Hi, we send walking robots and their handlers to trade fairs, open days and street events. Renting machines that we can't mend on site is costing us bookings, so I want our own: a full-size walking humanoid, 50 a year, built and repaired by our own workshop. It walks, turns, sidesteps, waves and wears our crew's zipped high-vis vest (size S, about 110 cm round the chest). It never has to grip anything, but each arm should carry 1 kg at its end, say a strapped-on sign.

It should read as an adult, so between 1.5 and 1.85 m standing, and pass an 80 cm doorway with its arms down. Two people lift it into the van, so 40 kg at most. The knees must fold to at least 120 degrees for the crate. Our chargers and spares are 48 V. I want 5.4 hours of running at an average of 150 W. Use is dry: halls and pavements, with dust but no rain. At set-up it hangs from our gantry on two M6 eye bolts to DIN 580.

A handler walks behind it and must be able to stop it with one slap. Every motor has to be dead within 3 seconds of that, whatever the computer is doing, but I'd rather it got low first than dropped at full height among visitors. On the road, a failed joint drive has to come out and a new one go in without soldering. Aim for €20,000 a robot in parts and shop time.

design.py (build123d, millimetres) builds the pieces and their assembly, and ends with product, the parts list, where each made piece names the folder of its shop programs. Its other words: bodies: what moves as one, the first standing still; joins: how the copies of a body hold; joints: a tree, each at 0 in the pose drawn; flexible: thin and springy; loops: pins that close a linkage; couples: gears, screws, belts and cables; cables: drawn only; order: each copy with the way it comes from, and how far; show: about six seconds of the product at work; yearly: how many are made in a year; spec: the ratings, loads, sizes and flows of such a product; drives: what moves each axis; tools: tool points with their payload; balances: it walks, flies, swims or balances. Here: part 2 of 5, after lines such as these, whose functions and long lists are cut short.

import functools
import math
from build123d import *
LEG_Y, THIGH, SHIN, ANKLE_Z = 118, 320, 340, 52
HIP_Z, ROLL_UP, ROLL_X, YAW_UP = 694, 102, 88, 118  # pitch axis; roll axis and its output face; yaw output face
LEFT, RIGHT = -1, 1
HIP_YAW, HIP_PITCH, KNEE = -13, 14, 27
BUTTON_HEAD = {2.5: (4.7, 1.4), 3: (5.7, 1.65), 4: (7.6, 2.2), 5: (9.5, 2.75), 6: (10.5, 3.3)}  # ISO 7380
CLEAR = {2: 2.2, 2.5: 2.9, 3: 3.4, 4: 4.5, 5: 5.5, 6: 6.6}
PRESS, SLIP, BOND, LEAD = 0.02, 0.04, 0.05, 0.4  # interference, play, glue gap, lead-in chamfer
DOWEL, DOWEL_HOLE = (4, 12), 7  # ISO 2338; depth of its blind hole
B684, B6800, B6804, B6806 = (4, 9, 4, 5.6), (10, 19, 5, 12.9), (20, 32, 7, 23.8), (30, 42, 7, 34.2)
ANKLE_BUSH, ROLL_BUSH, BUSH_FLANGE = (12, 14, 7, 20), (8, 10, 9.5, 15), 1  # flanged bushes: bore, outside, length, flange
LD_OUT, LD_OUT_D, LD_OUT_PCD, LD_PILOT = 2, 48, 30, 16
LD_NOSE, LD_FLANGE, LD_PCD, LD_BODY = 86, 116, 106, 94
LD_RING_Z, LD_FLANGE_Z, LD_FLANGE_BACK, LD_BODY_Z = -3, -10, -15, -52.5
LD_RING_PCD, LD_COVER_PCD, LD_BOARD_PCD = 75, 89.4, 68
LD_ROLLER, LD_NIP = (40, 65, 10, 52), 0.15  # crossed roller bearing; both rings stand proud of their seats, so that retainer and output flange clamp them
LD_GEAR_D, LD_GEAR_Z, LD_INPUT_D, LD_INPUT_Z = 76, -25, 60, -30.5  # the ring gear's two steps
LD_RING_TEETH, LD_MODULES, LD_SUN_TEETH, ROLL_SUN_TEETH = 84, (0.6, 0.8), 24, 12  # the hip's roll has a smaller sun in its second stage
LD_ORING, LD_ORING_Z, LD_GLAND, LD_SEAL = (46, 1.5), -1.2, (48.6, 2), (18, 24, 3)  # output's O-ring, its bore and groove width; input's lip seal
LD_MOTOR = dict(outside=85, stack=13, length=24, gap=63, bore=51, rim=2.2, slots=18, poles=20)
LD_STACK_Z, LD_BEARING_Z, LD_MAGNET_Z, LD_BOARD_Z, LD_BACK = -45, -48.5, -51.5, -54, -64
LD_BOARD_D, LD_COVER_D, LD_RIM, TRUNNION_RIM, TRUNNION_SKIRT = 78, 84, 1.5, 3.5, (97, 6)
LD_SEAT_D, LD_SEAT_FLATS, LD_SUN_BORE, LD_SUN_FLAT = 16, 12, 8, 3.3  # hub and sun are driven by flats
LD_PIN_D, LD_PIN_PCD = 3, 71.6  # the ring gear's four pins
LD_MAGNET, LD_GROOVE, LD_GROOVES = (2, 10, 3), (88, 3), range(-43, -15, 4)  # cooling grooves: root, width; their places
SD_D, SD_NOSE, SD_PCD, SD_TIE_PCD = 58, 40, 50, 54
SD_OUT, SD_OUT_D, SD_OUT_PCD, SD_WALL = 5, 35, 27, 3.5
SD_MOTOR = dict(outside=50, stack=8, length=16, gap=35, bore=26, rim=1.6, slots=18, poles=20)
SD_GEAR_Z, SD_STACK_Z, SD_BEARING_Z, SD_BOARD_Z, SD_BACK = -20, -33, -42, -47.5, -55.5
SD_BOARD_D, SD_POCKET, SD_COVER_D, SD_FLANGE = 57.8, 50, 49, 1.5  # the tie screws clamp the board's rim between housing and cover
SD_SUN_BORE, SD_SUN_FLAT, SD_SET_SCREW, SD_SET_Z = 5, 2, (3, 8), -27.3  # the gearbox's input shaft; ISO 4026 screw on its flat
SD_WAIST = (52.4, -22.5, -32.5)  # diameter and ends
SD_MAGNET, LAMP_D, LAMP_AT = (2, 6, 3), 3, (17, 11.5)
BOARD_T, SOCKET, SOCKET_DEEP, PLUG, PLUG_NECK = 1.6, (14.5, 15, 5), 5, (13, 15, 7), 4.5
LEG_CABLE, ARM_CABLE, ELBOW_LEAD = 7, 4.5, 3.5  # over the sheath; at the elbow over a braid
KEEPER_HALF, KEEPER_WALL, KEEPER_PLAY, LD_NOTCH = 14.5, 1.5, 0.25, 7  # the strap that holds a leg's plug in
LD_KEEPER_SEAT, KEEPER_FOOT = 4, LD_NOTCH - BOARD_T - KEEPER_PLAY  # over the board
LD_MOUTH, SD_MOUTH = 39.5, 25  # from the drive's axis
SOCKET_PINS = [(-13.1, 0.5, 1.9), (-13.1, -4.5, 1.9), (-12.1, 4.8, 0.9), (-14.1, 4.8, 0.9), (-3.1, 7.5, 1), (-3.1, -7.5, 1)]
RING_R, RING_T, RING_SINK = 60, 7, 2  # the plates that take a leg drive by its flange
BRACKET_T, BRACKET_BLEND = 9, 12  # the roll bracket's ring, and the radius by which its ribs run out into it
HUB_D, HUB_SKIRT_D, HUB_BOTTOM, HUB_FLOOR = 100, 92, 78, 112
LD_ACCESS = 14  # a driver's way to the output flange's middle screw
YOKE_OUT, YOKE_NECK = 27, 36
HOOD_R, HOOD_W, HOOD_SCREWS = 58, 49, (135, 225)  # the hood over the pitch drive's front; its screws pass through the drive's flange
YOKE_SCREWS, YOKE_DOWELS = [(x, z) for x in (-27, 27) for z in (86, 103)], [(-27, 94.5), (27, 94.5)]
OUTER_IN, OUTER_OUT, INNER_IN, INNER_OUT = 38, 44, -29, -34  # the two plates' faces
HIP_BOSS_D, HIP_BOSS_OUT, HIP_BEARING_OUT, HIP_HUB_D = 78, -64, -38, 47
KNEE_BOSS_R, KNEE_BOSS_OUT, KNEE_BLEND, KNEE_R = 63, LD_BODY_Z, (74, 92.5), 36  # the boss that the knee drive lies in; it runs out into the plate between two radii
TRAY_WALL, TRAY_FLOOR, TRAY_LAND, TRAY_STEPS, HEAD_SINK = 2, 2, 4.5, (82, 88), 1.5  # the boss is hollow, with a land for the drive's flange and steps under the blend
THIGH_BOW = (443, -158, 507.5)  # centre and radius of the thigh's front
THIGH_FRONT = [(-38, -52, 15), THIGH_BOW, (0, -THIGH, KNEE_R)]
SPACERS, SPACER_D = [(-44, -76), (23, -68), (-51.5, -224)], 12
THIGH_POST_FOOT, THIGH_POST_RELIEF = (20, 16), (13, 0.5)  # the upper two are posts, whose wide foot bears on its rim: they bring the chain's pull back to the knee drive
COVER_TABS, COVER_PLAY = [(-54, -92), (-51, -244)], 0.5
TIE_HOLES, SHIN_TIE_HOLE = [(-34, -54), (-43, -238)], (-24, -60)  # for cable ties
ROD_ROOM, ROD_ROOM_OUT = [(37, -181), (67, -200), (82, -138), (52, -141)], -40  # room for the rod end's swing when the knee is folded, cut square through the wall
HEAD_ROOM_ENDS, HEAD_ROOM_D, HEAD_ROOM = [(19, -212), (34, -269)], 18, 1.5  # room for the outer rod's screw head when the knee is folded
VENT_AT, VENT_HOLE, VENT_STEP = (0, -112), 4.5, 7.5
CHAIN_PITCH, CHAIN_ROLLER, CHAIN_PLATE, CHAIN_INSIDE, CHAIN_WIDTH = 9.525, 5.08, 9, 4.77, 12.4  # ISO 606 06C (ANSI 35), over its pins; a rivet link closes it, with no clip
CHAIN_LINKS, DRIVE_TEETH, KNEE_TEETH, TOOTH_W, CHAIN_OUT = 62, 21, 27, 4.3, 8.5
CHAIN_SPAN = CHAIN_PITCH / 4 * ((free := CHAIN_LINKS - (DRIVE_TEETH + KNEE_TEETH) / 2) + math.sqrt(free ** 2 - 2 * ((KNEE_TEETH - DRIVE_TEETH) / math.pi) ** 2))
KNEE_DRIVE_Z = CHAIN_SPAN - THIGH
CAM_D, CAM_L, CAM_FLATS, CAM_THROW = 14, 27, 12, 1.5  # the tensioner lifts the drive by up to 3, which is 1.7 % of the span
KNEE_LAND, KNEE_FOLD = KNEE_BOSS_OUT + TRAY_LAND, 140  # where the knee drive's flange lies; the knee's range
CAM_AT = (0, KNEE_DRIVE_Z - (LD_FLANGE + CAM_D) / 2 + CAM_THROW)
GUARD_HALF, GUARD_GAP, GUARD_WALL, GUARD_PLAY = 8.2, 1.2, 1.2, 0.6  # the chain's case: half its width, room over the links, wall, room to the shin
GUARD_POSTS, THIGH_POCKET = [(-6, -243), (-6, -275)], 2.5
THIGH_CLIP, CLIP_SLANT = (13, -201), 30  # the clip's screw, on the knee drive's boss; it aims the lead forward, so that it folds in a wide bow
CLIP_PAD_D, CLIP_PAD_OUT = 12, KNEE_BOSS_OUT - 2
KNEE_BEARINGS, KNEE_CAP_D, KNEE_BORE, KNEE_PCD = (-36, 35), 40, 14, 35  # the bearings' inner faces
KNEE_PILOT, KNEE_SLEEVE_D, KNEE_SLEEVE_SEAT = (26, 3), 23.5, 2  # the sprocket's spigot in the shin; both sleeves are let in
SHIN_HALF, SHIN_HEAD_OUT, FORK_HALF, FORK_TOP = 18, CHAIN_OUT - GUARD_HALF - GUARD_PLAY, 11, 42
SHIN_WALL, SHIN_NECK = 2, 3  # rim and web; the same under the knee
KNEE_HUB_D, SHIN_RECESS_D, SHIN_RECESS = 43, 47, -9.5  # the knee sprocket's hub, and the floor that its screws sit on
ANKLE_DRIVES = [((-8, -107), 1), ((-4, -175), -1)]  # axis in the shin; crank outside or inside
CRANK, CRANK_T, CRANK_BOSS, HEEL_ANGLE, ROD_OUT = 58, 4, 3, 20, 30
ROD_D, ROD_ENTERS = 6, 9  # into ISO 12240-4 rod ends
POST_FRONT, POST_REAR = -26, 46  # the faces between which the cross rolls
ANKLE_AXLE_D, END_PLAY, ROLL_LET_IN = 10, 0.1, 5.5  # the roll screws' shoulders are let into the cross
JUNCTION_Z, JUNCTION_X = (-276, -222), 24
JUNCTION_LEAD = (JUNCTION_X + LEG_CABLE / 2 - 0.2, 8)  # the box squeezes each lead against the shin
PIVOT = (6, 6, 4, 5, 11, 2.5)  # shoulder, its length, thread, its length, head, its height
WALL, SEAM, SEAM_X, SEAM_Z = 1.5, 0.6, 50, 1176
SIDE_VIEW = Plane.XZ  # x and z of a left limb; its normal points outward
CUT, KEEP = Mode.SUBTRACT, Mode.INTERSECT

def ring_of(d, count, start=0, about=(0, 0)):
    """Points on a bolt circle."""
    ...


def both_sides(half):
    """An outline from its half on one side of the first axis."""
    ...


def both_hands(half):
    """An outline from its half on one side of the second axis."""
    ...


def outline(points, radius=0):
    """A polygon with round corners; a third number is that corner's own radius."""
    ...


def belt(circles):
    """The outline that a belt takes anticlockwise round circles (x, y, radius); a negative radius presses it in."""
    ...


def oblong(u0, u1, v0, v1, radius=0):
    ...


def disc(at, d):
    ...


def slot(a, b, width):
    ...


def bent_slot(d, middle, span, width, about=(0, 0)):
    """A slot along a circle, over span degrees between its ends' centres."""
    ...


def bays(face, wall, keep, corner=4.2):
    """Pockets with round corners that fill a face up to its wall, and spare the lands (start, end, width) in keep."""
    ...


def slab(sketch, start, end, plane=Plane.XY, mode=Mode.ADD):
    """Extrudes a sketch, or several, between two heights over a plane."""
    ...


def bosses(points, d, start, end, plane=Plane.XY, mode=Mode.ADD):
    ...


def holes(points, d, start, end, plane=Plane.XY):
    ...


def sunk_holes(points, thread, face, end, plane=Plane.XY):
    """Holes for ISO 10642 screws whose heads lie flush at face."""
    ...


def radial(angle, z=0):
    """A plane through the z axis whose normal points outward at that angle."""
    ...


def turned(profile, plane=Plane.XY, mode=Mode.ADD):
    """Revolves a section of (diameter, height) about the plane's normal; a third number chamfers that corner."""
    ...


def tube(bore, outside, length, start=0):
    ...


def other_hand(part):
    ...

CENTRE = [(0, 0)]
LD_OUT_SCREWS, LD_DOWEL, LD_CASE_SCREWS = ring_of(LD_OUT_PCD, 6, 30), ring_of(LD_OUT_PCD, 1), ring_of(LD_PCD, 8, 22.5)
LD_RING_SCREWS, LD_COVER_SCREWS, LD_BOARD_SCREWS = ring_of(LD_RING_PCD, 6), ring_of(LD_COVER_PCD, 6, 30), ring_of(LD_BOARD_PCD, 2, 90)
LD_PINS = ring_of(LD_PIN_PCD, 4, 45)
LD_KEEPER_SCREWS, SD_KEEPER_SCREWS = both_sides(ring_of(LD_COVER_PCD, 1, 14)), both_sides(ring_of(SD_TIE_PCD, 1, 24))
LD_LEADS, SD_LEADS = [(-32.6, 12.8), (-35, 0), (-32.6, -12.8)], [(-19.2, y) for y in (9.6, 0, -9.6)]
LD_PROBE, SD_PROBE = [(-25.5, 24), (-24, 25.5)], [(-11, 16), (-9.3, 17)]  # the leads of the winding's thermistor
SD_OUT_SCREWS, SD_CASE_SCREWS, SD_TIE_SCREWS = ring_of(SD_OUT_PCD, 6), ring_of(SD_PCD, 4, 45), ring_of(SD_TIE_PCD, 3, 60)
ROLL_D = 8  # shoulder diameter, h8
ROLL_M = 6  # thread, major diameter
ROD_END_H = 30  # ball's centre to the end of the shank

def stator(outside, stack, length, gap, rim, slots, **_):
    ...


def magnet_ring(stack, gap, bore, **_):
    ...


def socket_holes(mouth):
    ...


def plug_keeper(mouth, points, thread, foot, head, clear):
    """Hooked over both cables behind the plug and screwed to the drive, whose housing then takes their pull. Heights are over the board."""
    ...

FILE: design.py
def make_plug_keeper():
    return plug_keeper(LD_MOUTH, LD_KEEPER_SCREWS, 2.5, -BOARD_T, LD_KEEPER_SEAT, LD_BOARD_D + 2)


def make_ankle_plug_keeper():
    return plug_keeper(SD_MOUTH, SD_KEEPER_SCREWS, 2, SD_FLANGE, KEEPER_FOOT, SD_COVER_D + 2 * KEEPER_PLAY)


# Leg drive
LD_ROLLER_Z, LD_FLANGE_T = LD_RING_Z - LD_ROLLER[2], LD_FLANGE_Z - LD_FLANGE_BACK
LD_STACK_TOP = LD_STACK_Z + LD_MOTOR["stack"]
LD_SEAL_Z = LD_INPUT_Z - 0.8 - LD_SEAL[2]
LD_HUB_TOP, LD_HUB_WEB = LD_SEAL_Z - 0.5, LD_SEAL_Z - 3.5


def leg_housing(back, grooves):
    """back is the height of its flange's rear face."""
    bore, nose, front = LD_MOTOR["outside"] + BOND, LD_RING_Z - LD_NIP, back + LD_FLANGE_T
    ahead = [(LD_NOSE - SLIP, front)] if front > LD_FLANGE_BACK else [(LD_NOSE - SLIP, LD_FLANGE_BACK), (LD_BODY - SLIP, LD_FLANGE_BACK), (LD_BODY - SLIP, front)]
    with BuildPart() as housing:
        turned([(LD_ROLLER[1], nose, LEAD), (LD_NOSE - SLIP, nose, LEAD), *ahead, (LD_FLANGE, front, LEAD),
                (LD_FLANGE, back, LEAD), (LD_BODY - SLIP, back), (LD_BODY - SLIP, LD_BODY_Z, LEAD), (bore, LD_BODY_Z, LEAD),
                (bore, LD_STACK_TOP), (bore - 2, LD_STACK_TOP), (bore - 2, LD_GEAR_Z + 5), (LD_GEAR_D, LD_GEAR_Z + 5, LEAD), (LD_GEAR_D, LD_FLANGE_BACK),
                (LD_ROLLER[1] - 6, LD_FLANGE_BACK), (LD_ROLLER[1] - 6, LD_ROLLER_Z), (LD_ROLLER[1], LD_ROLLER_Z)])
        for z in grooves:
            turned([(LD_GROOVE[0], z), (LD_FLANGE, z), (LD_FLANGE, z + LD_GROOVE[1]), (LD_GROOVE[0], z + LD_GROOVE[1])], mode=CUT)
        holes(LD_CASE_SCREWS, 4, front, back)
        holes(LD_RING_SCREWS, 3, LD_RING_Z, LD_RING_Z - 8)
        holes(LD_PINS, LD_PIN_D + 0.1, LD_RING_Z, LD_FLANGE_BACK)
        holes([p for p in ring_of(LD_RING_PCD, 24) if min(math.dist(p, q) for q in LD_RING_SCREWS + LD_PINS) > 5], 6.5, LD_RING_Z, LD_RING_Z - 8)  # for lightness
        slab([bent_slot(LD_PCD, 45 * k, 22, 7) for k in range(-3, 4)], front, back, mode=CUT)  # none where the chain's tensioner bears
        holes(LD_COVER_SCREWS + LD_KEEPER_SCREWS, 2.5, LD_BODY_Z, LD_BODY_Z + 8)
    return housing.part


def make_leg_drive_housing():
    return leg_housing(LD_FLANGE_BACK, LD_GROOVES)


def make_knee_drive_housing():
    """Its flange is at the rear, so that the drive lies inside the thigh and only its cover stands out."""
    return leg_housing(KNEE_LAND, LD_GROOVES[1:])


def make_bearing_retainer():
    bore, land, relief = LD_GLAND[0], LD_ROLLER[1] - 9, LD_RING_Z + 0.4
    with BuildPart() as ring:
        turned([(bore, relief), (land, relief), (land, LD_RING_Z), (LD_NOSE - 1, LD_RING_Z), (LD_NOSE - 1, 0, LEAD), (bore, 0, LEAD)])
        sunk_holes(LD_RING_SCREWS, 3, 0, LD_RING_Z)
    return ring.part


def make_output_flange():
    land, low, high = LD_GLAND[0] - 0.2, LD_ORING_Z - LD_GLAND[1] / 2, LD_ORING_Z + LD_GLAND[1] / 2
    with BuildPart() as flange:
        turned([(0, LD_RING_Z - 2), (LD_PILOT - SLIP, LD_RING_Z - 2, LEAD), (LD_PILOT - SLIP, LD_RING_Z), (land, LD_RING_Z), (land, low), (LD_ORING[0], low), (LD_ORING[0], high),
                (land, high), (land, LD_OUT - 1.7), (LD_OUT_D - SLIP, LD_OUT - 1.1), (LD_OUT_D - SLIP, LD_OUT, 0.3), (0, LD_OUT)])
        holes(LD_OUT_SCREWS, CLEAR[5], LD_OUT, LD_RING_Z)
        holes(LD_DOWEL, 4.1, LD_OUT, LD_RING_Z)
        sunk_holes(CENTRE, 4, LD_OUT, LD_RING_Z - 2)
    return flange.part


def make_ring_gear():
    outside, (first, second) = LD_GEAR_D - BOND, (module * LD_RING_TEETH for module in LD_MODULES)
    with BuildPart() as gear:
        turned([(second, LD_FLANGE_BACK), (outside, LD_FLANGE_BACK, LEAD), (outside, LD_GEAR_Z), (LD_INPUT_D, LD_GEAR_Z), (LD_INPUT_D, LD_INPUT_Z, LEAD), (first, LD_INPUT_Z),
                (first, LD_GEAR_Z + 1.2), (second, LD_GEAR_Z + 1.2)])
        bosses(LD_PINS, LD_PIN_D, LD_FLANGE_BACK, LD_FLANGE_BACK + 5)  # 490 N on each at peak torque
    return gear.part


def planet_stage(module, sun_teeth, start, top, under, bottom):
    """A three-cornered carrier and its dished planets on hollow pins."""
    pins, planet = ring_of(module * (LD_RING_TEETH + sun_teeth) / 2, 3, start), module * (LD_RING_TEETH - sun_teeth) / 2 - 0.4
    slab(belt([(*pin, 8 * module) for pin in pins]), top, under)
    bosses(pins, planet, under, bottom)
    holes(pins, planet - 8 * module, bottom, bottom + 2.5 * module)
    holes(pins, 9 * module, bottom, under)


def planet_carrier(sun_teeth):
    plate, top = LD_ROLLER_Z - 3, LD_RING_Z - LD_NIP
    with BuildPart() as carrier:  # both stages as one solid, their gears at the pitch circles
        turned([(0, LD_RING_Z - 2.5), (LD_PILOT, LD_RING_Z - 2.5), (LD_PILOT, top), (LD_ROLLER[0], top, LEAD), (LD_ROLLER[0], LD_ROLLER_Z), (47, LD_ROLLER_Z), (47, plate), (0, plate)])
        planet_stage(LD_MODULES[1], sun_teeth, 0, LD_ROLLER_Z - 0.5, plate, LD_GEAR_Z + 1.6)
        bosses(CENTRE, LD_MODULES[1] * sun_teeth - 0.4, plate, LD_GEAR_Z)
        planet_stage(LD_MODULES[0], LD_SUN_TEETH, 60, LD_GEAR_Z + 1.2, LD_GEAR_Z - 0.5, LD_INPUT_Z + 0.3)
        holes(LD_OUT_SCREWS, 5, LD_RING_Z, LD_RING_Z - 12)
        holes(LD_DOWEL, 4 - PRESS, LD_RING_Z, LD_RING_Z - 5)
        holes(CENTRE, 4, LD_RING_Z, LD_RING_Z - 10)
    return carrier.part


def make_planet_carrier():
    return planet_carrier(LD_SUN_TEETH)


def make_roll_planet_carrier():
    return planet_carrier(ROLL_SUN_TEETH)


def make_sun_gear():
    with BuildPart() as gear:
        add(tube(LD_SUN_BORE, LD_MODULES[0] * LD_SUN_TEETH, 4.5, LD_INPUT_Z))
        slab(oblong(LD_SUN_FLAT, 5, -3, 3), LD_INPUT_Z, LD_INPUT_Z + 4.5)  # D bore
    return gear.part


def make_gear_cover():
    """Shuts the gear room off from the motor, and holds the input's seal."""
    floor, lip, seat = LD_SEAL_Z + LD_SEAL[2], LD_INPUT_Z + 3, LD_SEAL[1]
    with BuildPart() as cover:
        turned([(seat - 3, LD_INPUT_Z), (LD_INPUT_D + BOND, LD_INPUT_Z), (LD_INPUT_D + BOND, lip, 0.3), (LD_INPUT_D + 2, lip), (LD_INPUT_D + 2, floor), (seat + 3, floor),
                (seat + 3, LD_SEAL_Z), (seat, LD_SEAL_Z, LEAD), (seat, floor), (seat - 3, floor)])
    return cover.part


def make_leg_stator():
    return stator(**LD_MOTOR)


def make_leg_rotor():
    return magnet_ring(**LD_MOTOR)


def hub_seat(play=0):
    reach = (LD_SEAT_D - LD_SEAT_FLATS) / 2
    return slot((-reach, 0), (reach, 0), LD_SEAT_FLATS - play)


def make_rotor_hub():
    seat = LD_MOTOR["bore"] - BOND
    with BuildPart() as hub:
        turned([(0, LD_HUB_TOP), (seat - 3, LD_HUB_TOP), (seat - 3, LD_STACK_TOP), (seat, LD_STACK_TOP, LEAD), (seat, LD_STACK_Z), (seat + 3, LD_STACK_Z), (seat + 3, LD_STACK_Z - 1),
                (seat - 3, LD_STACK_Z - 1), (seat - 3, LD_HUB_WEB), (0, LD_HUB_WEB)])
        slab(hub_seat(), LD_HUB_WEB, LD_HUB_TOP, mode=CUT)
        holes(ring_of(34, 6), 12, LD_HUB_TOP, LD_HUB_WEB)
    return hub.part


def make_leg_rotor_shaft():
    sun, land, shoulder, journal, stub = LD_SUN_BORE - BOND, LD_SEAL[0], LD_SEAT_FLATS - 0.1, B6800[0] + PRESS / 4, LD_MAGNET[0] - BOND  # the journal is k5
    top, bearing_top = LD_INPUT_Z + 4.3, LD_BEARING_Z + 2 * B6800[2]
    with BuildPart() as shaft:
        turned([(0, top), (sun, top, 0.3), (sun, LD_INPUT_Z), (land, LD_INPUT_Z, 0.7), (land, LD_HUB_WEB), (shoulder, LD_HUB_WEB),
                (shoulder, bearing_top), (journal, bearing_top), (journal, LD_BEARING_Z, LEAD), (stub, LD_BEARING_Z), (stub, LD_MAGNET_Z, 0.3), (0, LD_MAGNET_Z)])
        slab(oblong(-10, 10, -10, 10) - Rot(Z=90) * hub_seat(BOND), LD_HUB_WEB, LD_HUB_TOP, mode=CUT)
        slab(oblong(LD_SUN_FLAT - BOND / 2, 10, -10, 10), LD_INPUT_Z, top, mode=CUT)
    return shaft.part


def make_leg_encoder_magnet():
    return tube(*LD_MAGNET)


def make_end_shield():
    spigot, top, seat = LD_MOTOR["outside"], LD_BEARING_Z + 2 * B6800[2], B6800[1] + SLIP / 2
    with BuildPart() as shield:
        turned([(seat, top, 0.3), (24, top, LEAD), (24, LD_BEARING_Z), (62, LD_BEARING_Z, LEAD), (62, LD_BODY_Z + 1.2), (spigot, LD_BODY_Z + 1.2, 0.3), (spigot, LD_BODY_Z),
                (LD_BODY - 0.2, LD_BODY_Z), (LD_BODY - 0.2, LD_BOARD_Z), (59, LD_BOARD_Z), (59, LD_BEARING_Z - 1.5), (16.5, LD_BEARING_Z - 1.5), (16.5, LD_BEARING_Z), (seat, LD_BEARING_Z)])
        holes(LD_COVER_SCREWS + LD_KEEPER_SCREWS, 2.7, LD_BODY_Z, LD_BOARD_Z)
        holes(ring_of(42, 6), 14, LD_BEARING_Z, LD_BOARD_Z)  # for lightness
        holes(both_sides([ring_of(73.5, 1, angle)[0] for angle in (26, 42, 58, 74, 104, 120)]), 8.5, LD_BODY_Z + 1.2, LD_BOARD_Z)
        holes(LD_BOARD_SCREWS, 2.5, LD_BODY_Z + 1.2, LD_BOARD_Z)
        holes(LD_LEADS, 6.5, LD_BODY_Z + 1.2, LD_BOARD_Z)  # the motor's leads
        holes([tuple(sum(v) / 2 for v in zip(*LD_PROBE))], 7.5, LD_BODY_Z + 1.2, LD_BOARD_Z)  # its thermistor's
        holes([(LD_MOUTH + x, y) for x, y, _ in SOCKET_PINS[-2:]], 4.5, LD_BODY_Z + 1.2, LD_BOARD_Z)  # the socket's anchors
    return shield.part


def make_leg_driver_board():
    with BuildPart() as board:
        bosses(CENTRE, LD_BOARD_D, 0, BOARD_T)
        holes(LD_BOARD_SCREWS, 2.7, 0, BOARD_T)
        socket_holes(LD_MOUTH)
    return board.part


def leg_cover(profile):
    with BuildPart() as cover:
        turned(profile)
        holes(LD_COVER_SCREWS, 2.7, LD_BACK, LD_BOARD_Z)
        slab(oblong(LD_COVER_D / 2 - 6, LD_BODY, -KEEPER_HALF - KEEPER_PLAY, KEEPER_HALF + KEEPER_PLAY), 0, LD_BOARD_Z - LD_NOTCH, mode=CUT)  # the plug's keeper shuts it
    return cover.part


def make_leg_drive_cover():
    rim = LD_BOARD_Z - LD_RIM
    return leg_cover([(LD_COVER_D - 3, LD_BOARD_Z), (LD_BODY - SLIP, LD_BOARD_Z), (LD_BODY - SLIP, rim), (LD_COVER_D, rim), (LD_COVER_D, LD_BACK, 1), (0, LD_BACK), (0, LD_BACK + 1.2),
                      (LD_COVER_D - 3, LD_BACK + 1.2)])


def make_hip_trunnion():
    """Its skirt fits over the drive's housing, which centres it and takes the inner hip bearing's load."""
    (skirt, long), rim, journal, bearing = TRUNNION_SKIRT, LD_BOARD_Z - TRUNNION_RIM, B6806[0] - 0.01, HIP_BEARING_OUT - OUTER_IN - 1 + LD_OUT
    return leg_cover([(LD_COVER_D - 3, LD_BOARD_Z), (LD_BODY + SLIP, LD_BOARD_Z), (LD_BODY + SLIP, LD_BOARD_Z + long, LEAD), (skirt, LD_BOARD_Z + long), (skirt, rim, LEAD), (LD_COVER_D, rim),
                      (LD_COVER_D, LD_BACK, 1), (34, LD_BACK), (34, bearing + B6806[2]), (journal, bearing + B6806[2]), (journal, bearing - 3, LEAD), (24, bearing - 3, LEAD),
                      (24, LD_BACK), (0, LD_BACK), (0, LD_BACK + 2.5), (LD_COVER_D - 3, LD_BACK + 2.5)])


# Small drive
SD_STACK_TOP, SD_RIM = SD_STACK_Z + SD_MOTOR["stack"], SD_BOARD_Z - BOARD_T


def make_gearhead_case():
    with BuildPart() as case:
        turned([(SD_OUT_D + 0.2, 2), (SD_NOSE - SLIP, 2, 0.3), (SD_NOSE - SLIP, 0), (SD_D - SLIP, 0, LEAD), (SD_D - SLIP, SD_GEAR_Z), (SD_MOTOR["outside"], SD_GEAR_Z),
                (SD_MOTOR["outside"], SD_GEAR_Z - 1.5), (48, SD_GEAR_Z - 1.5), (48, SD_GEAR_Z), (9.1, SD_GEAR_Z), (9.1, SD_GEAR_Z + 2), (42, SD_GEAR_Z + 2), (42, -6), (SD_OUT_D + 0.2, -6)])
        holes(SD_CASE_SCREWS, 3, 0, -6)
        holes(SD_TIE_SCREWS, 2, SD_GEAR_Z, SD_GEAR_Z + 6)
    return case.part


def make_gearhead_output():
    with BuildPart() as output:  # with its bearing and planets
        turned([(0, SD_OUT), (SD_OUT_D - SLIP, SD_OUT, 0.3), (SD_OUT_D - SLIP, 2), (SD_OUT_D + 0.1, 2), (SD_OUT_D + 0.1, -6.1), (41, -6.1), (41, -8), (0, -8)])
        bosses(ring_of(25.5, 3), 16, -8, SD_GEAR_Z + 2.1)
        holes(SD_OUT_SCREWS, 3, SD_OUT, SD_OUT - 8)
        holes(CENTRE, PIVOT[2], SD_OUT, SD_OUT - 8)
    return output.part


def make_gearhead_pinion():
    stub, shoulder = SD_SUN_BORE - SLIP / 2, SD_STACK_TOP + 1
    with BuildPart() as pinion:
        turned([(0, -9), (9, -9), (9, shoulder), (stub, shoulder), (stub, shoulder - 6, 0.3), (0, shoulder - 6)])
        slab(oblong(SD_SUN_FLAT, 5, -3, 3), shoulder - 6, shoulder, mode=CUT)
    return pinion.part


def make_small_motor_housing():
    bore, wall, (waist, high, low) = SD_MOTOR["outside"] + BOND, SD_BEARING_Z + B684[2], SD_WAIST
    with BuildPart() as housing:
        turned([(bore, SD_GEAR_Z, 0.3), (SD_D - SLIP, SD_GEAR_Z), (SD_D - SLIP, SD_BOARD_Z), (SD_POCKET, SD_BOARD_Z), (SD_POCKET, SD_BEARING_Z - 0.8), (8, SD_BEARING_Z - 0.8), (8, SD_BEARING_Z),
                (B684[1] + SLIP / 2, SD_BEARING_Z), (B684[1] + SLIP / 2, wall, 0.3), (48.4, wall), (48.4, SD_STACK_Z), (bore, SD_STACK_Z)])
        turned([(waist, low), (SD_D, low), (SD_D, high), (waist, high)], mode=CUT)  # for lightness
        holes(SD_TIE_SCREWS, CLEAR[2], SD_GEAR_Z, SD_BOARD_Z)
        holes(SD_KEEPER_SCREWS, 2, SD_BOARD_Z, SD_BOARD_Z + 7)
        holes(ring_of(33, 6), 14, wall, SD_BEARING_Z - 0.8)  # for lightness and the motor's leads
    return housing.part


def make_small_stator():
    return stator(**SD_MOTOR)


def make_small_rotor():
    return magnet_ring(**SD_MOTOR)

def make_small_rotor_shaft():
    seat, journal, stub, wall = SD_MOTOR["bore"] - BOND, B684[0] + PRESS / 4, SD_MAGNET[0] - BOND, SD_BEARING_Z + B684[2]
    with BuildPart() as shaft:
        turned([(0, SD_STACK_Z - 1), (SD_SUN_BORE, SD_STACK_Z + 0.5), (SD_SUN_BORE, SD_STACK_TOP + 1), (28, SD_STACK_TOP + 1), (28, SD_STACK_TOP), (seat, SD_STACK_TOP), (seat, SD_STACK_Z, LEAD),
                (12, SD_STACK_Z), (5.4, wall + 0.5), (5.4, wall), (journal, wall), (journal, SD_BEARING_Z, 0.3), (stub, SD_BEARING_Z), (stub, SD_BEARING_Z - SD_MAGNET[2]), (0, SD_BEARING_Z - SD_MAGNET[2])])
        holes(CENTRE, SD_SET_SCREW[0], 0, seat, radial(0, SD_SET_Z))
        holes(ring_of(18, 4, 45), 5.5, SD_STACK_Z, SD_STACK_TOP + 1)  # for lightness
    return shaft.part


def make_small_encoder_magnet():
    return tube(*SD_MAGNET)


def make_small_driver_board():
    with BuildPart() as board:
        bosses(CENTRE, SD_BOARD_D, 0, BOARD_T)
        slab([slot((x, y), (2 * x, 2 * y), CLEAR[2]) for x, y in SD_TIE_SCREWS + SD_KEEPER_SCREWS], 0, BOARD_T, mode=CUT)
        socket_holes(SD_MOUTH)
    return board.part


def make_small_drive_cover():
    with BuildPart() as cover:
        turned([(SD_COVER_D - 2, SD_RIM), (SD_D - 0.2, SD_RIM), (SD_D - 0.2, SD_RIM - SD_FLANGE), (SD_COVER_D, SD_RIM - SD_FLANGE), (SD_COVER_D, SD_BACK, LEAD), (0, SD_BACK), (0, SD_BACK + 1), (SD_COVER_D - 2, SD_BACK + 1)])
        holes(SD_TIE_SCREWS + SD_KEEPER_SCREWS, CLEAR[2], SD_RIM, SD_RIM - SD_FLANGE)
        holes([LAMP_AT], LAMP_D, SD_BACK, SD_BACK + 1)
        slab(oblong(SD_COVER_D / 2 - 4, SD_D, -SOCKET[1] / 2 - 0.2, SOCKET[1] / 2 + 0.2, 2.1), SD_RIM, SD_BACK, mode=CUT)
    return cover.part


def make_lamp_lens():
    with BuildPart() as lens:  # its crush ribs as a plain shank
        turned([(0, -5), (LAMP_D + 4 * PRESS, -5, 0.3), (LAMP_D + 4 * PRESS, 0), (6, 0), (5, 0.4), (0, 0.4)])
    return lens.part


# Hip
def drive_seat(face, way, plane=Plane.XY, about=(0, 0), thick=RING_T):
    """The bore and sunk bolt circle that take a leg drive, whose flange lies on face."""
    points = [(about[0] + u, about[1] + v) for u, v in LD_CASE_SCREWS]
    holes([about], LD_NOSE, face, face + way * thick, plane)
    holes(points, CLEAR[4], face, face + way * thick, plane)
    holes(points, 8, face + way * (RING_T - RING_SINK), face + way * thick, plane)


def make_roll_bracket():
    top = YAW_UP + LD_OUT - LD_FLANGE_Z
    under, cheek = top - BRACKET_T, ROLL_X - 7
    across, toe = Plane((0, 0, ROLL_UP), x_dir=(0, 0, 1), z_dir=(1, 0, 0)), cheek - 34
    with BuildPart() as bracket:
        slab(belt([(0, 0, RING_R), (ROLL_X + 1, -30, 0), (ROLL_X + 1, 30, 0)]), under, top)
        slab(outline(both_sides([(ROLL_X + 1, 30), (toe, 30), (toe, 25), (cheek, 25, 6.5)])), ROLL_UP - 28, under)
        slab(outline([(toe - 2, under), (toe - 2, ROLL_UP - 30), (cheek - 1, ROLL_UP - 30), (cheek - 24, under, BRACKET_BLEND)]), -31, 31, SIDE_VIEW, CUT)  # the ribs taper
        drive_seat(top, -1, thick=BRACKET_T)
        holes(CENTRE, LD_OUT_D, ROLL_X, ROLL_X + 1, across)
        holes(LD_OUT_SCREWS, CLEAR[5], cheek, ROLL_X, across)
        holes(LD_DOWEL, 4.1, ROLL_X - 3, ROLL_X, across)
        holes(CENTRE, LD_ACCESS, cheek, ROLL_X, across)
    return bracket.part


def make_yaw_hub():
    with BuildPart() as hub:
        bosses(CENTRE, HUB_SKIRT_D, HUB_BOTTOM, HUB_FLOOR)
        slab(oblong(-60, 60, HUB_BOTTOM, HUB_FLOOR), YOKE_OUT, 60, SIDE_VIEW, CUT)  # flat for the yoke
        slab(belt([(0, 0, HUB_SKIRT_D / 2 - 2.5), (-36.5, -6, 7), (-23, -17, -3), (-13, -17, 7), (13, -17, 7), (23, -17, -3), (36.5, -6, 7)]), HUB_BOTTOM, HUB_FLOOR, mode=CUT)
        bosses(CENTRE, HUB_D, HUB_FLOOR, YAW_UP + 1)
        holes(CENTRE, LD_OUT_D, YAW_UP, YAW_UP + 1)
        slab(bent_slot(67, 90, 150, 13), HUB_FLOOR, YAW_UP + 1, mode=CUT)
        holes(LD_OUT_SCREWS, CLEAR[5], HUB_FLOOR, YAW_UP)
        holes(ring_of(LD_OUT_PCD, 2), 4.1, HUB_FLOOR, YAW_UP)
        holes(CENTRE, LD_ACCESS, HUB_FLOOR, YAW_UP)
        holes(YOKE_SCREWS, 5, YOKE_OUT - 12, YOKE_OUT, SIDE_VIEW)
        holes(YOKE_DOWELS, DOWEL[0] - PRESS, YOKE_OUT - DOWEL_HOLE, YOKE_OUT, SIDE_VIEW)
    return hub.part


def make_hip_yoke():
    with BuildPart() as yoke:
        slab(belt([(0, 0, RING_R), (YOKE_NECK + 16, 58, -16), (YOKE_NECK, HUB_FLOOR, 0), (-YOKE_NECK, HUB_FLOOR, 0), (-YOKE_NECK - 16, 58, -16)]), YOKE_OUT, YOKE_OUT + RING_T, SIDE_VIEW)
        drive_seat(YOKE_OUT, 1, SIDE_VIEW)
        holes(both_hands(hood_screws()), CLEAR[3], YOKE_OUT, YOKE_OUT + RING_T, SIDE_VIEW)
        sunk_holes(YOKE_SCREWS, 5, YOKE_OUT + RING_T, YOKE_OUT, SIDE_VIEW)
        holes(YOKE_DOWELS, DOWEL[0] + SLIP / 2, YOKE_OUT, YOKE_OUT + RING_T, SIDE_VIEW)
    return yoke.part


def hood_screws(d=LD_PCD):
    return [ring_of(d, 1, angle)[0] for angle in HOOD_SCREWS]


def make_hip_hood():
    """Covers the pitch drive's fins between yaw hub and thigh cover. It is open behind, for air."""
    def front(wall):
        return belt([(0, 0, HOOD_R - wall), (0, HUB_FLOOR, 0), (wall - YOKE_NECK, HUB_FLOOR, 0), (-YOKE_NECK - 30, 68, -30 - wall)])
    half = HOOD_W / 2
    with BuildPart() as hood:
        slab(front(0) - front(WALL), -half, half, SIDE_VIEW)
        slab(oblong(-70, -28, -60, HUB_BOTTOM - SEAM), -half, half, SIDE_VIEW, KEEP)
        slab([belt([(*screw, 4), (*root, 7)]) & front(WALL / 2) for screw, root in zip(hood_screws(), hood_screws(LD_PCD + 20))], -half, half, SIDE_VIEW)
        holes(hood_screws(), 2.3, -half, half, SIDE_VIEW)
    return hood.part


# Thigh
KNEE_AT, KNEE_DRIVE_AT, KNEE_BOSS_AT = (0, -THIGH), (0, KNEE_DRIVE_Z), (0, KNEE_DRIVE_Z + CAM_THROW)


def travelling(points, width):
    """Slots for what moves with the knee drive when the chain is tensioned."""
    return [slot((u, KNEE_DRIVE_Z + v), (u, KNEE_DRIVE_Z + v + 2 * CAM_THROW), width) for u, v in points]


@functools.cache
def make_left_outer_thigh_plate():
    seat = KNEE_BEARINGS[1]
    vent = [p for k in range(4) for p in ring_of(2 * k * VENT_STEP, max(6 * k, 1), about=VENT_AT)]
    side = belt([(0, 0, 32), *THIGH_FRONT, (-24, -268, 60), (66, -192, -48), (-26, -130, 60)])
    lands = [((0, 0), (0, 0), 58), (KNEE_AT, KNEE_AT, 54), *((p, (2 * p[0], p[1]), SPACER_D + 3) for p in SPACERS)]
    with BuildPart() as plate:
        slab(side, OUTER_IN, OUTER_OUT, SIDE_VIEW)
        chamfer(plate.faces().sort_by(Axis.Y)[0].outer_wire().edges(), 2)
        slab(bays(side, 5.5, lands, 6.5), OUTER_IN, OUTER_IN + 4, SIDE_VIEW, CUT)
        slab(slot(*HEAD_ROOM_ENDS, HEAD_ROOM_D), OUTER_IN, OUTER_IN + HEAD_ROOM, SIDE_VIEW, CUT)
        bosses([KNEE_AT], 42, seat, OUTER_IN, SIDE_VIEW)
        holes([KNEE_AT], B6804[1] - PRESS, seat, seat + B6804[2], SIDE_VIEW)
        holes([KNEE_AT], B6804[1] - 3, seat, OUTER_OUT, SIDE_VIEW)
        holes(CENTRE, LD_OUT_D, OUTER_IN, OUTER_IN + 1, SIDE_VIEW)
        holes(CENTRE, 17, OUTER_IN, OUTER_OUT, SIDE_VIEW)
        holes(ring_of(45, 3, 90), CLEAR[2], OUTER_IN, OUTER_OUT, SIDE_VIEW)
        sunk_holes(LD_OUT_SCREWS, 5, OUTER_OUT, OUTER_IN, SIDE_VIEW)
        holes(LD_DOWEL, 4.1, OUTER_IN, OUTER_IN + 3.5, SIDE_VIEW)
        sunk_holes(SPACERS, 5, OUTER_OUT, OUTER_IN, SIDE_VIEW)
        holes(vent, VENT_HOLE, OUTER_IN, OUTER_OUT, SIDE_VIEW)
    return plate.part


def make_right_outer_thigh_plate():
    return other_hand(make_left_outer_thigh_plate())


@functools.cache
def make_left_inner_thigh_plate():
    seat, (top, foot), floor, under = KNEE_BEARINGS[0], KNEE_BLEND, KNEE_BOSS_OUT + TRAY_FLOOR, INNER_IN - THIGH_POCKET
    side = belt([(0, 0, HIP_BOSS_D / 2 + 1), *THIGH_FRONT, (58, -243, -42), (*KNEE_BOSS_AT, KNEE_BOSS_R), (78, -54, -40)])
    feet = (THIGH_POST_FOOT[0], THIGH_POST_FOOT[0], SPACER_D)
    lands = [((0, 0), (0, 0), HIP_BOSS_D), *(((x, z), (2 * x, z), d + 2) for (x, z), d in zip(SPACERS, feet)), *(((x, z), (2 * x, z + 14), 10) for x, z in COVER_TABS)]
    with BuildPart() as plate:
        turned([(0, INNER_OUT), (2 * foot, INNER_OUT), (2 * top, KNEE_BOSS_OUT), (0, KNEE_BOSS_OUT)], Plane((0, 0, KNEE_BOSS_AT[1]), x_dir=(0, 0, 1), z_dir=SIDE_VIEW.z_dir))
        slab(oblong(-foot, foot, KNEE_BOSS_AT[1], HIP_BOSS_D), KNEE_BOSS_OUT, INNER_OUT, SIDE_VIEW)
        slab(side, KNEE_BOSS_OUT, INNER_OUT, SIDE_VIEW, KEEP)
        slab(side, INNER_OUT, INNER_IN, SIDE_VIEW)
        bosses(CENTRE, HIP_BOSS_D, HIP_BOSS_OUT, KNEE_BOSS_OUT, SIDE_VIEW)
        bosses([KNEE_AT], 44, seat - 2, INNER_OUT, SIDE_VIEW)
        bosses([THIGH_CLIP], CLIP_PAD_D, CLIP_PAD_OUT, KNEE_BOSS_OUT, SIDE_VIEW)

        # The hollow
        for r in (top + 2, *TRAY_STEPS):
            step = KNEE_LAND + round((r - top - 2) * (INNER_OUT - KNEE_BOSS_OUT) / (foot - top))
            slab(bays((side & slot(KNEE_BOSS_AT, (0, 0), 2 * (r + TRAY_WALL))).face(), TRAY_WALL, lands), step, INNER_IN, SIDE_VIEW, CUT)
        rib = ((0, 0), KNEE_BOSS_AT, 6)
        slab(bays((side & disc((0, 0), 240)).face(), TRAY_WALL, [*lands, rib, (KNEE_BOSS_AT, KNEE_BOSS_AT, LD_FLANGE + 4)]), floor, INNER_IN, SIDE_VIEW, CUT)
        spokes = [((0, 0), end, 2.5) for end in ring_of(HIP_BOSS_D, 3, 30)]
        slab(bays(disc((0, 0), HIP_BOSS_D), TRAY_WALL, [((0, 0), (0, 0), HIP_HUB_D), *spokes]), HIP_BOSS_OUT + TRAY_FLOOR, INNER_IN, SIDE_VIEW, CUT)
        lands += [(KNEE_AT, KNEE_AT, 44), (*((0, z) for _, z in GUARD_POSTS), 23)]
        slab(bays((side & disc(KNEE_AT, 156)).face(), 4, lands), under, INNER_IN, SIDE_VIEW, CUT)
        slab(outline(ROD_ROOM), ROD_ROOM_OUT, INNER_IN, SIDE_VIEW, CUT)

        slab([bent_slot(60.5, 60 * k, 26, 8.5) for k in range(6)], HIP_BOSS_OUT, INNER_IN, SIDE_VIEW, CUT)
        holes(CENTRE, B6806[1] - PRESS, HIP_BEARING_OUT, INNER_IN, SIDE_VIEW)
        holes(CENTRE, B6806[1] - 3, HIP_BOSS_OUT, INNER_IN, SIDE_VIEW)
        holes(CENTRE, HIP_HUB_D - 2 * TRAY_WALL, HIP_BOSS_OUT, HIP_BEARING_OUT - 2, SIDE_VIEW)
        slab(travelling(CENTRE, LD_BODY + 0.1) + travelling(LD_CASE_SCREWS, CLEAR[4]), KNEE_BOSS_OUT, KNEE_LAND, SIDE_VIEW, CUT)
        slab(travelling(LD_CASE_SCREWS, BUTTON_HEAD[4][0] + 0.4), KNEE_BOSS_OUT, KNEE_BOSS_OUT + HEAD_SINK, SIDE_VIEW, CUT)
        holes([KNEE_AT], B6804[1] - PRESS, seat, INNER_IN, SIDE_VIEW)
        holes([KNEE_AT], B6804[1] - 3, seat - 2, INNER_IN, SIDE_VIEW)
        holes([THIGH_CLIP], 5, CLIP_PAD_OUT, KNEE_LAND, SIDE_VIEW)
        holes(TIE_HOLES, CLEAR[4], KNEE_BOSS_OUT, INNER_IN, SIDE_VIEW)
        sunk_holes([CAM_AT], 5, KNEE_BOSS_OUT, INNER_IN, SIDE_VIEW)
        sunk_holes(SPACERS[:2], 6, KNEE_BOSS_OUT, INNER_IN, SIDE_VIEW)
        sunk_holes(SPACERS[2:], 5, INNER_OUT, INNER_IN, SIDE_VIEW)
        holes(COVER_TABS[:1], 6.5, KNEE_BOSS_OUT, INNER_OUT, SIDE_VIEW)
        holes(COVER_TABS + both_hands(GUARD_POSTS), CLEAR[3], INNER_OUT, INNER_IN, SIDE_VIEW)
    return plate.part


def make_right_inner_thigh_plate():
    return other_hand(make_left_inner_thigh_plate())


def make_thigh_spacer():
    length = OUTER_IN - INNER_IN
    with BuildPart() as spacer:
        turned([(0, 0), (SPACER_D, 0, LEAD), (SPACER_D, length, LEAD), (0, length)])
        holes(CENTRE, 5, 0, 16)
        holes(CENTRE, 5, length - 16, length)
    return spacer.part


def make_thigh_post():
    """Stands on the inner plate, and tapers to a spacer's size at the outer one."""
    length, (foot, high), (relief, deep) = OUTER_IN - INNER_IN, THIGH_POST_FOOT, THIGH_POST_RELIEF
    with BuildPart() as post:
        turned([(0, deep), (relief, deep), (relief, 0), (foot, 0, LEAD), (foot, high), (SPACER_D, length - 4), (SPACER_D, length, LEAD), (0, length)])
        holes(CENTRE, 6, 0, 16)
        holes(CENTRE, 5, length - 16, length)
    return post.part


def make_thigh_cover():
    """Faceted front of the thigh, drawn about the middle between the plates."""
    x, z, r = THIGH_BOW
    half, between = (OUTER_OUT - INNER_OUT) / 2, (OUTER_IN - INNER_IN - COVER_PLAY) / 2
    section, bow = Plane(origin=(x - r - 0.3, 0, z), x_dir=(1, 0, 0), z_dir=(0, 0, 1)), Axis((x, 0, z), (0, 1, 0))
    with BuildPart() as cover:
        with BuildSketch(section):
            for side in (LEFT, RIGHT):  # a rib behind each edge of the knee's opening
                Polygon((-8, side * 22), (-0.5, side * 22), (-0.5, side * 27.5), (-5, side * 29), align=None)
        revolve(axis=bow)
        slab(oblong(-100, 0, -340, COVER_TABS[-1][1]), -50, 50, SIDE_VIEW, KEEP)
        with BuildSketch(section):
            with BuildLine():
                Polyline(both_sides([(-10, half - 20), (-2, half), (0, half), (0, between), (-2.5, between), (WALL - 10, half - 20.4)]), close=True)  # a flat front between two creases
            make_face()
        revolve(axis=bow)
        slab(oblong(-100, 0, -326, -54), -50, 50, SIDE_VIEW, KEEP)
        slab(oblong(-24, 24, -340, -272, 6), -100, 0, Plane.YZ, CUT)  # opening over the knee
        slab([belt([(u, v, 4.5), (x - math.sqrt(r ** 2 - (v + 4 - z) ** 2) - 2.5, v + 4, 0), (x - math.sqrt(r ** 2 - (v - 4 - z) ** 2) - 2.5, v - 4, 0)]) for u, v in COVER_TABS], -between, between, SIDE_VIEW)
        for side in (LEFT, RIGHT):
            holes(COVER_TABS, 2.3, side * between, side * (between - 11), SIDE_VIEW)
    return cover.part


# Knee
def pitch_radius(teeth):
    return CHAIN_PITCH / 2 / math.sin(math.pi / teeth)


def chain_lay():
    """The rollers about the knee, and the angle of a tooth gap on the drive's sprocket."""
    big, small = pitch_radius(KNEE_TEETH), pitch_radius(DRIVE_TEETH)
    lean = math.degrees(math.asin((big - small) / CHAIN_SPAN))
    low, high = KNEE_TEETH * (0.5 + lean / 180), DRIVE_TEETH * (0.5 - lean / 180)
    run, first = (CHAIN_LINKS - low - high) / 2, (KNEE - 180 + lean) * KNEE_TEETH / 360 % 1

    def knee(s):
        return Vector(big, 0).rotate(Axis.Z, 180 - lean + s * 360 / KNEE_TEETH)

    def drive(s):
        return Vector(0, CHAIN_SPAN) + Vector(small, 0).rotate(Axis.Z, lean + s * 360 / DRIVE_TEETH)

    rollers = []
    for s in (first + k for k in range(CHAIN_LINKS)):
        if s < low:
            at = knee(s)
        elif s < low + run:
            at = knee(low) + (drive(0) - knee(low)) * ((s - low) / run)
        elif s < low + run + high:
            at = drive(s - low - run)
        else:
            at = drive(high) + (knee(0) - drive(high)) * ((s - low - run - high) / run)
        rollers.append((at.X, at.Y))
    return rollers, lean + (first - low - run) % 1 * 360 / DRIVE_TEETH


def make_knee_chain():
    def band(grow):
        return belt([(0, 0, pitch_radius(KNEE_TEETH) + grow), (0, CHAIN_SPAN, pitch_radius(DRIVE_TEETH) + grow)])
    with BuildPart() as chain:  # the link plates as two bands
        for side in (LEFT, RIGHT):
            slab(band(CHAIN_PLATE / 2), side * CHAIN_INSIDE / 2, side * CHAIN_WIDTH / 2, SIDE_VIEW)
        slab(band(-CHAIN_PLATE / 2), -CHAIN_WIDTH, CHAIN_WIDTH, SIDE_VIEW, CUT)
        bosses(chain_lay()[0], CHAIN_ROLLER, -CHAIN_INSIDE / 2, CHAIN_INSIDE / 2, SIDE_VIEW)
    return chain.part


def tooth_rim(teeth):
    tips = round(2 * pitch_radius(teeth) + 5)
    return [(tips - 7, -TOOTH_W / 2), (tips, 1 - TOOTH_W / 2), (tips, TOOTH_W / 2 - 1), (tips - 7, TOOTH_W / 2)]


def tooth_gaps(teeth):
    """Roller seats with flanks that open by 50 degrees."""
    r, seat = pitch_radius(teeth), 0.51 * CHAIN_ROLLER
    mouth = seat / math.cos(math.radians(25)) + 3 * math.tan(math.radians(25))
    gap = belt([(r, 0, seat), (r + 3, -mouth, 0), (r + 3, mouth, 0)])
    slab([Rot(Z=360 * k / teeth) * gap for k in range(teeth)], -TOOTH_W / 2, TOOTH_W / 2, mode=CUT)


SPROCKET_FACE = LD_OUT - CHAIN_OUT  # the knee drive's output face, from the chain's middle
SPROCKET_SEAT = 0.5  # its screws' heads are sunk, to clear the case


def make_drive_sprocket():
    with BuildPart() as sprocket:
        turned([(20, SPROCKET_FACE), (41, SPROCKET_FACE, LEAD), (41, -TOOTH_W / 2), *tooth_rim(DRIVE_TEETH), (42, TOOTH_W / 2, LEAD), (42, SPROCKET_SEAT), (20, SPROCKET_SEAT)])
        tooth_gaps(DRIVE_TEETH)
        holes(LD_OUT_SCREWS, 5.2, SPROCKET_FACE, TOOTH_W / 2)
        holes(LD_DOWEL, 4.1, SPROCKET_FACE, TOOTH_W / 2)
        holes(ring_of(LD_OUT_PCD + 1, 6)[1:], 6.5, SPROCKET_FACE, TOOTH_W / 2)  # for lightness
    return sprocket.part


KNEE_SCREWS, KNEE_DOWEL = ring_of(KNEE_PCD, 6, 30), ring_of(KNEE_PCD, 1)


def make_knee_sprocket():
    face, back, hub, bore, (pilot, long) = TOOTH_W / 2, -TOOTH_W / 2, SHIN_HEAD_OUT - CHAIN_OUT, B6804[0] + 0.2, KNEE_PILOT
    with BuildPart() as sprocket:
        turned([(bore, hub - long + 0.3, LEAD), (pilot - SLIP, hub - long + 0.3, LEAD), (pilot - SLIP, hub), (KNEE_HUB_D, hub, LEAD), (KNEE_HUB_D, back), *tooth_rim(KNEE_TEETH),
                (KNEE_SLEEVE_D + BOND, face, LEAD), (KNEE_SLEEVE_D + BOND, face - KNEE_SLEEVE_SEAT), (bore, face - KNEE_SLEEVE_SEAT)])
        tooth_gaps(KNEE_TEETH)
        holes(KNEE_SCREWS, 5, hub, face)
        holes(KNEE_DOWEL, DOWEL[0] + SLIP / 2, hub, face)
        holes(ring_of(57, 12), 10.5, back, face)  # for lightness
    return sprocket.part


def make_chain_tensioner():
    """An eccentric under the knee drive's flange. A spanner turns it until the chain is taut; then its screw and the drive's are tightened."""
    with BuildPart() as cam:
        turned([(0, 0), (CAM_D, 0, LEAD), (CAM_D, CAM_L, LEAD), (0, CAM_L)])
        slab([oblong(side * CAM_FLATS / 2, side * CAM_D, -CAM_D, CAM_D) for side in (LEFT, RIGHT)], CAM_L - 7, CAM_L, mode=CUT)
        holes([(CAM_THROW, 0)], 5, 0, 14)
    return cam.part


def chain_case(wall):
    over = CHAIN_PLATE / 2 + GUARD_GAP + wall
    return belt([(*KNEE_AT, pitch_radius(KNEE_TEETH) + over), (0, KNEE_DRIVE_Z + 2 * CAM_THROW, pitch_radius(DRIVE_TEETH) + over)])


@functools.cache
def make_left_chain_guard():
    """Half of the case that shuts in the chain and both sprockets. Each leg has its own hand in front and the other hand behind."""
    low, high = CHAIN_OUT - GUARD_HALF, CHAIN_OUT + GUARD_HALF
    with BuildPart() as guard:
        slab(chain_case(GUARD_WALL), low, high, SIDE_VIEW)
        slab(chain_case(0), low + GUARD_WALL, high - GUARD_WALL, SIDE_VIEW, CUT)
        slab(travelling(CENTRE, LD_OUT_D + 2), low, CHAIN_OUT, SIDE_VIEW, CUT)
        holes([KNEE_AT], KNEE_HUB_D + 2, low, CHAIN_OUT, SIDE_VIEW)
        holes([KNEE_AT], KNEE_SLEEVE_D + 2, CHAIN_OUT, high, SIDE_VIEW)
        bosses(GUARD_POSTS, 8, INNER_IN, low, SIDE_VIEW)
        for end in (GUARD_POSTS[1], (-33, GUARD_POSTS[0][1])):  # webs from the upper post
            slab(slot(GUARD_POSTS[0], end, WALL), INNER_IN, low, SIDE_VIEW)
        holes(GUARD_POSTS, 2.3, INNER_IN, INNER_IN + 11, SIDE_VIEW)
        slab(oblong(-SEAM / 2, 60, -400, 0), -50, 50, SIDE_VIEW, CUT)
    return guard.part


def make_right_chain_guard():
    return other_hand(make_left_chain_guard())


KNEE_NUT_T, KNEE_STEP, KNEE_NUT_RELIEF = 8, 2.5, 2
SPANNER_PINS = ring_of(31, 2)  # in nut and axle


def make_knee_axle():
    inner, outer = KNEE_BEARINGS[0], KNEE_BEARINGS[1] + B6804[2]
    with BuildPart() as axle:  # M18 x 1 at the inner end; the journal runs on through both bearings
        turned([(KNEE_BORE, inner - KNEE_NUT_T), (18, inner - KNEE_NUT_T, 0.6), (18, inner - LEAD), (B6804[0] - 0.01, inner - LEAD, LEAD), (B6804[0] - 0.01, outer), (23.5, outer), (23.5, outer + KNEE_STEP),
                (KNEE_CAP_D, outer + KNEE_STEP), (KNEE_CAP_D, outer + KNEE_STEP + 2, 1), (26, outer + KNEE_STEP + 2), (22, outer + KNEE_STEP + 0.5),
                (KNEE_BORE, outer + KNEE_STEP + 0.5, 1)])
        holes(SPANNER_PINS, CLEAR[3], outer + KNEE_STEP, outer + KNEE_STEP + 2)
    return axle.part


def make_knee_nut():
    with BuildPart() as nut:
        turned([(18, KNEE_NUT_RELIEF), (B6804[0] + 0.2, KNEE_NUT_RELIEF), (B6804[0] + 0.2, 0), (23.5, 0), (23.5, KNEE_STEP), (KNEE_CAP_D, KNEE_STEP), (KNEE_CAP_D, KNEE_NUT_T, 1), (18, KNEE_NUT_T)])
        holes(SPANNER_PINS, CLEAR[3], KNEE_STEP, KNEE_NUT_T)
    return nut.part


def knee_sleeve(span):
    bore, length = B6804[0] + 0.2, span + KNEE_SLEEVE_SEAT
    with BuildPart() as sleeve:
        turned([(bore, 0, 0.3), (KNEE_SLEEVE_D, 0), (KNEE_SLEEVE_D, length), (bore, length, 0.3)])
    return sleeve.part


def make_inner_knee_sleeve():
    return knee_sleeve(SHIN_RECESS - INNER_IN)


def make_outer_knee_sleeve():
    return knee_sleeve(KNEE_BEARINGS[1] - CHAIN_OUT - TOOTH_W / 2)


# Shin, ankle and foot
ANKLE_AT, CROSS_HALF = (0, -SHIN), FORK_HALF - BUSH_FLANGE - END_PLAY
CROSS_ENDS = (POST_FRONT + BUSH_FLANGE + END_PLAY, POST_REAR - BUSH_FLANGE - END_PLAY)
JUNCTION_SCREWS = [(0, JUNCTION_Z[0] + 7), (0, JUNCTION_Z[1] - 7)]


@functools.cache
def make_left_shin():
    (upper, _), (lower, _) = ANKLE_DRIVES
    ring, wall, room = SD_D / 2 + 3, SHIN_HALF - SD_WALL, pitch_radius(KNEE_TEETH) + CHAIN_PLATE / 2 + GUARD_GAP + GUARD_WALL + GUARD_PLAY
    side = belt([(0, 0, 26), (16, -92, 60), (0, -296, 27), (*ANKLE_AT, 17), (JUNCTION_X - 20, -300, 20), (JUNCTION_X + 20, -214, -20), (*lower, ring), (38, -137.5, -22), (*upper, ring), (58, -48, -42)])
    lands = [((0, 0), (0, 0), SHIN_RECESS_D + 2 * SHIN_WALL), *((at, at, SD_D + 2 * SHIN_WALL) for at in (upper, lower)), ((20, -205), (-34, -250), SHIN_WALL), ((-34, -250), (20, -290), SHIN_WALL),
             ((-40, -330), (40, -330), 70), *(((JUNCTION_X - 6, z), (JUNCTION_X, z), 7) for _, z in JUNCTION_SCREWS)]
    with BuildPart() as shin:
        slab(side, -SHIN_HALF, SHIN_HALF, SIDE_VIEW)
        slab(Rot(Z=-KNEE_FOLD) * Pos(0, THIGH) * chain_case(GUARD_WALL + GUARD_PLAY), SHIN_HEAD_OUT, SHIN_HALF, SIDE_VIEW, CUT)  # room for the chain's case
        slab(Rot(Z=-KNEE) * oblong(-60, 0, -room, 0), SHIN_HEAD_OUT, SHIN_HALF, SIDE_VIEW, CUT)  # and for its front half to slide on
        holes(CENTRE, SHIN_RECESS_D, -SHIN_HALF, SHIN_RECESS, SIDE_VIEW)
        holes(CENTRE, B6804[0] + SLIP, SHIN_RECESS, SHIN_HEAD_OUT, SIDE_VIEW)
        holes(KNEE_SCREWS, CLEAR[5], SHIN_RECESS, SHIN_HEAD_OUT, SIDE_VIEW)
        holes(CENTRE, KNEE_PILOT[0], SHIN_HEAD_OUT - KNEE_PILOT[1], SHIN_HEAD_OUT, SIDE_VIEW)
        holes(KNEE_DOWEL, DOWEL[0] - PRESS, SHIN_HEAD_OUT - DOWEL_HOLE, SHIN_HEAD_OUT, SIDE_VIEW)
        holes(CENTRE, KNEE_SLEEVE_D + BOND, SHIN_RECESS, SHIN_RECESS + KNEE_SLEEVE_SEAT, SIDE_VIEW)
        (neck, *_), (_, *pockets) = (sorted(bays(side, rim, lands), key=lambda f: -f.center().Y) for rim in (SHIN_NECK, SHIN_WALL))
        slab(neck, SHIN_HEAD_OUT, SHIN_HALF, SIDE_VIEW, CUT)
        slab(neck, -SHIN_HALF, SHIN_HEAD_OUT - SHIN_NECK, SIDE_VIEW, CUT)
        holes([SHIN_TIE_HOLE], CLEAR[6], -SHIN_HALF, SHIN_HALF, SIDE_VIEW)
        for at, way in ANKLE_DRIVES:
            holes([at], SD_D + 0.2, -way * SHIN_HALF, way * wall, SIDE_VIEW)
            holes([at], SD_NOSE, way * wall, way * SHIN_HALF, SIDE_VIEW)
            sunk_holes(ring_of(SD_PCD, 4, 45, at), 3, way * SHIN_HALF, way * wall, SIDE_VIEW)
            slab(pockets, way * SHIN_WALL / 2, way * SHIN_HALF, SIDE_VIEW, CUT)
        holes([ANKLE_AT], ANKLE_BUSH[1], -SHIN_HALF, SHIN_HALF, SIDE_VIEW)
        slab(oblong(-FORK_HALF, FORK_HALF, -SHIN - 40, FORK_TOP - SHIN, 8.5), -40, 40, Plane.YZ, CUT)
        holes(JUNCTION_SCREWS, 3, JUNCTION_X - 9, JUNCTION_X, Plane.YZ)
    return shin.part


def make_right_shin():
    return other_hand(make_left_shin())


def make_calf_box():
    """Clamps both ankle drives' leads behind the shin, and covers their crimped splice."""
    low, high = JUNCTION_Z
    with BuildPart() as box:
        slab(outline([(JUNCTION_X, low), (JUNCTION_X + 6, low), (JUNCTION_X + 19, low + 22, 4), (JUNCTION_X + 10, high, 2), (JUNCTION_X, high)]), -13.5, 13.5, SIDE_VIEW)
        slab(oblong(JUNCTION_X, JUNCTION_X + 11, low + 14, high - 14), -12, 12, SIDE_VIEW, CUT)
        slab([slot((JUNCTION_X, side * JUNCTION_LEAD[1]), (JUNCTION_LEAD[0], side * JUNCTION_LEAD[1]), LEG_CABLE - 0.2) for side in (LEFT, RIGHT)], high - 15, high, mode=CUT)
        holes(JUNCTION_SCREWS, CLEAR[3], JUNCTION_X, JUNCTION_X + 20, Plane.YZ)
        holes(JUNCTION_SCREWS, 6.5, JUNCTION_X + 3, JUNCTION_X + 20, Plane.YZ)
    return box.part

def make_crank():
    """On a small drive's output, in the drive's coordinates."""
    under = SD_OUT - 1
    with BuildPart() as crank:
        slab(belt([(0, 0, 20), (CRANK, 0, 7.5)]), under, under + CRANK_T)
        bosses([(CRANK, 0)], 9, under, under + CRANK_T + CRANK_BOSS)
        holes([(CRANK, 0)], 6, under, under + CRANK_T + CRANK_BOSS)
        holes(CENTRE, SD_OUT_D, under, SD_OUT)
        holes(CENTRE, CLEAR[6], under, under + CRANK_T)
        sunk_holes(SD_OUT_SCREWS, 3, under + CRANK_T, under)
    return crank.part


def ankle_rod(drive):
    return tube(0, ROD_D, math.dist(ANKLE_DRIVES[drive][0], ANKLE_AT) - 2 * (ROD_END_H - ROD_ENTERS))


def make_long_ankle_rod():
    return ankle_rod(0)


def make_short_ankle_rod():
    return ankle_rod(1)


def make_ankle_cross():
    front, rear = CROSS_ENDS
    with BuildPart() as cross:
        slab(belt([(front, 7.5, 0), (front, -7.5, 0), (0, 0, 11), (rear, -7.5, 0), (rear, 7.5, 0), (0, 0, 11)]), -CROSS_HALF, CROSS_HALF, SIDE_VIEW)
        holes(CENTRE, ANKLE_AXLE_D, -CROSS_HALF, CROSS_HALF, SIDE_VIEW)
        holes(CENTRE, ROLL_M, front, 0, Plane.YZ)
        holes(CENTRE, ROLL_M, rear - ROLL_LET_IN - 15, rear, Plane.YZ)
        for end, way in ((front, 1), (rear, -1)):
            holes(CENTRE, ROLL_D, end, end + way * ROLL_LET_IN, Plane.YZ)
    return cross.part
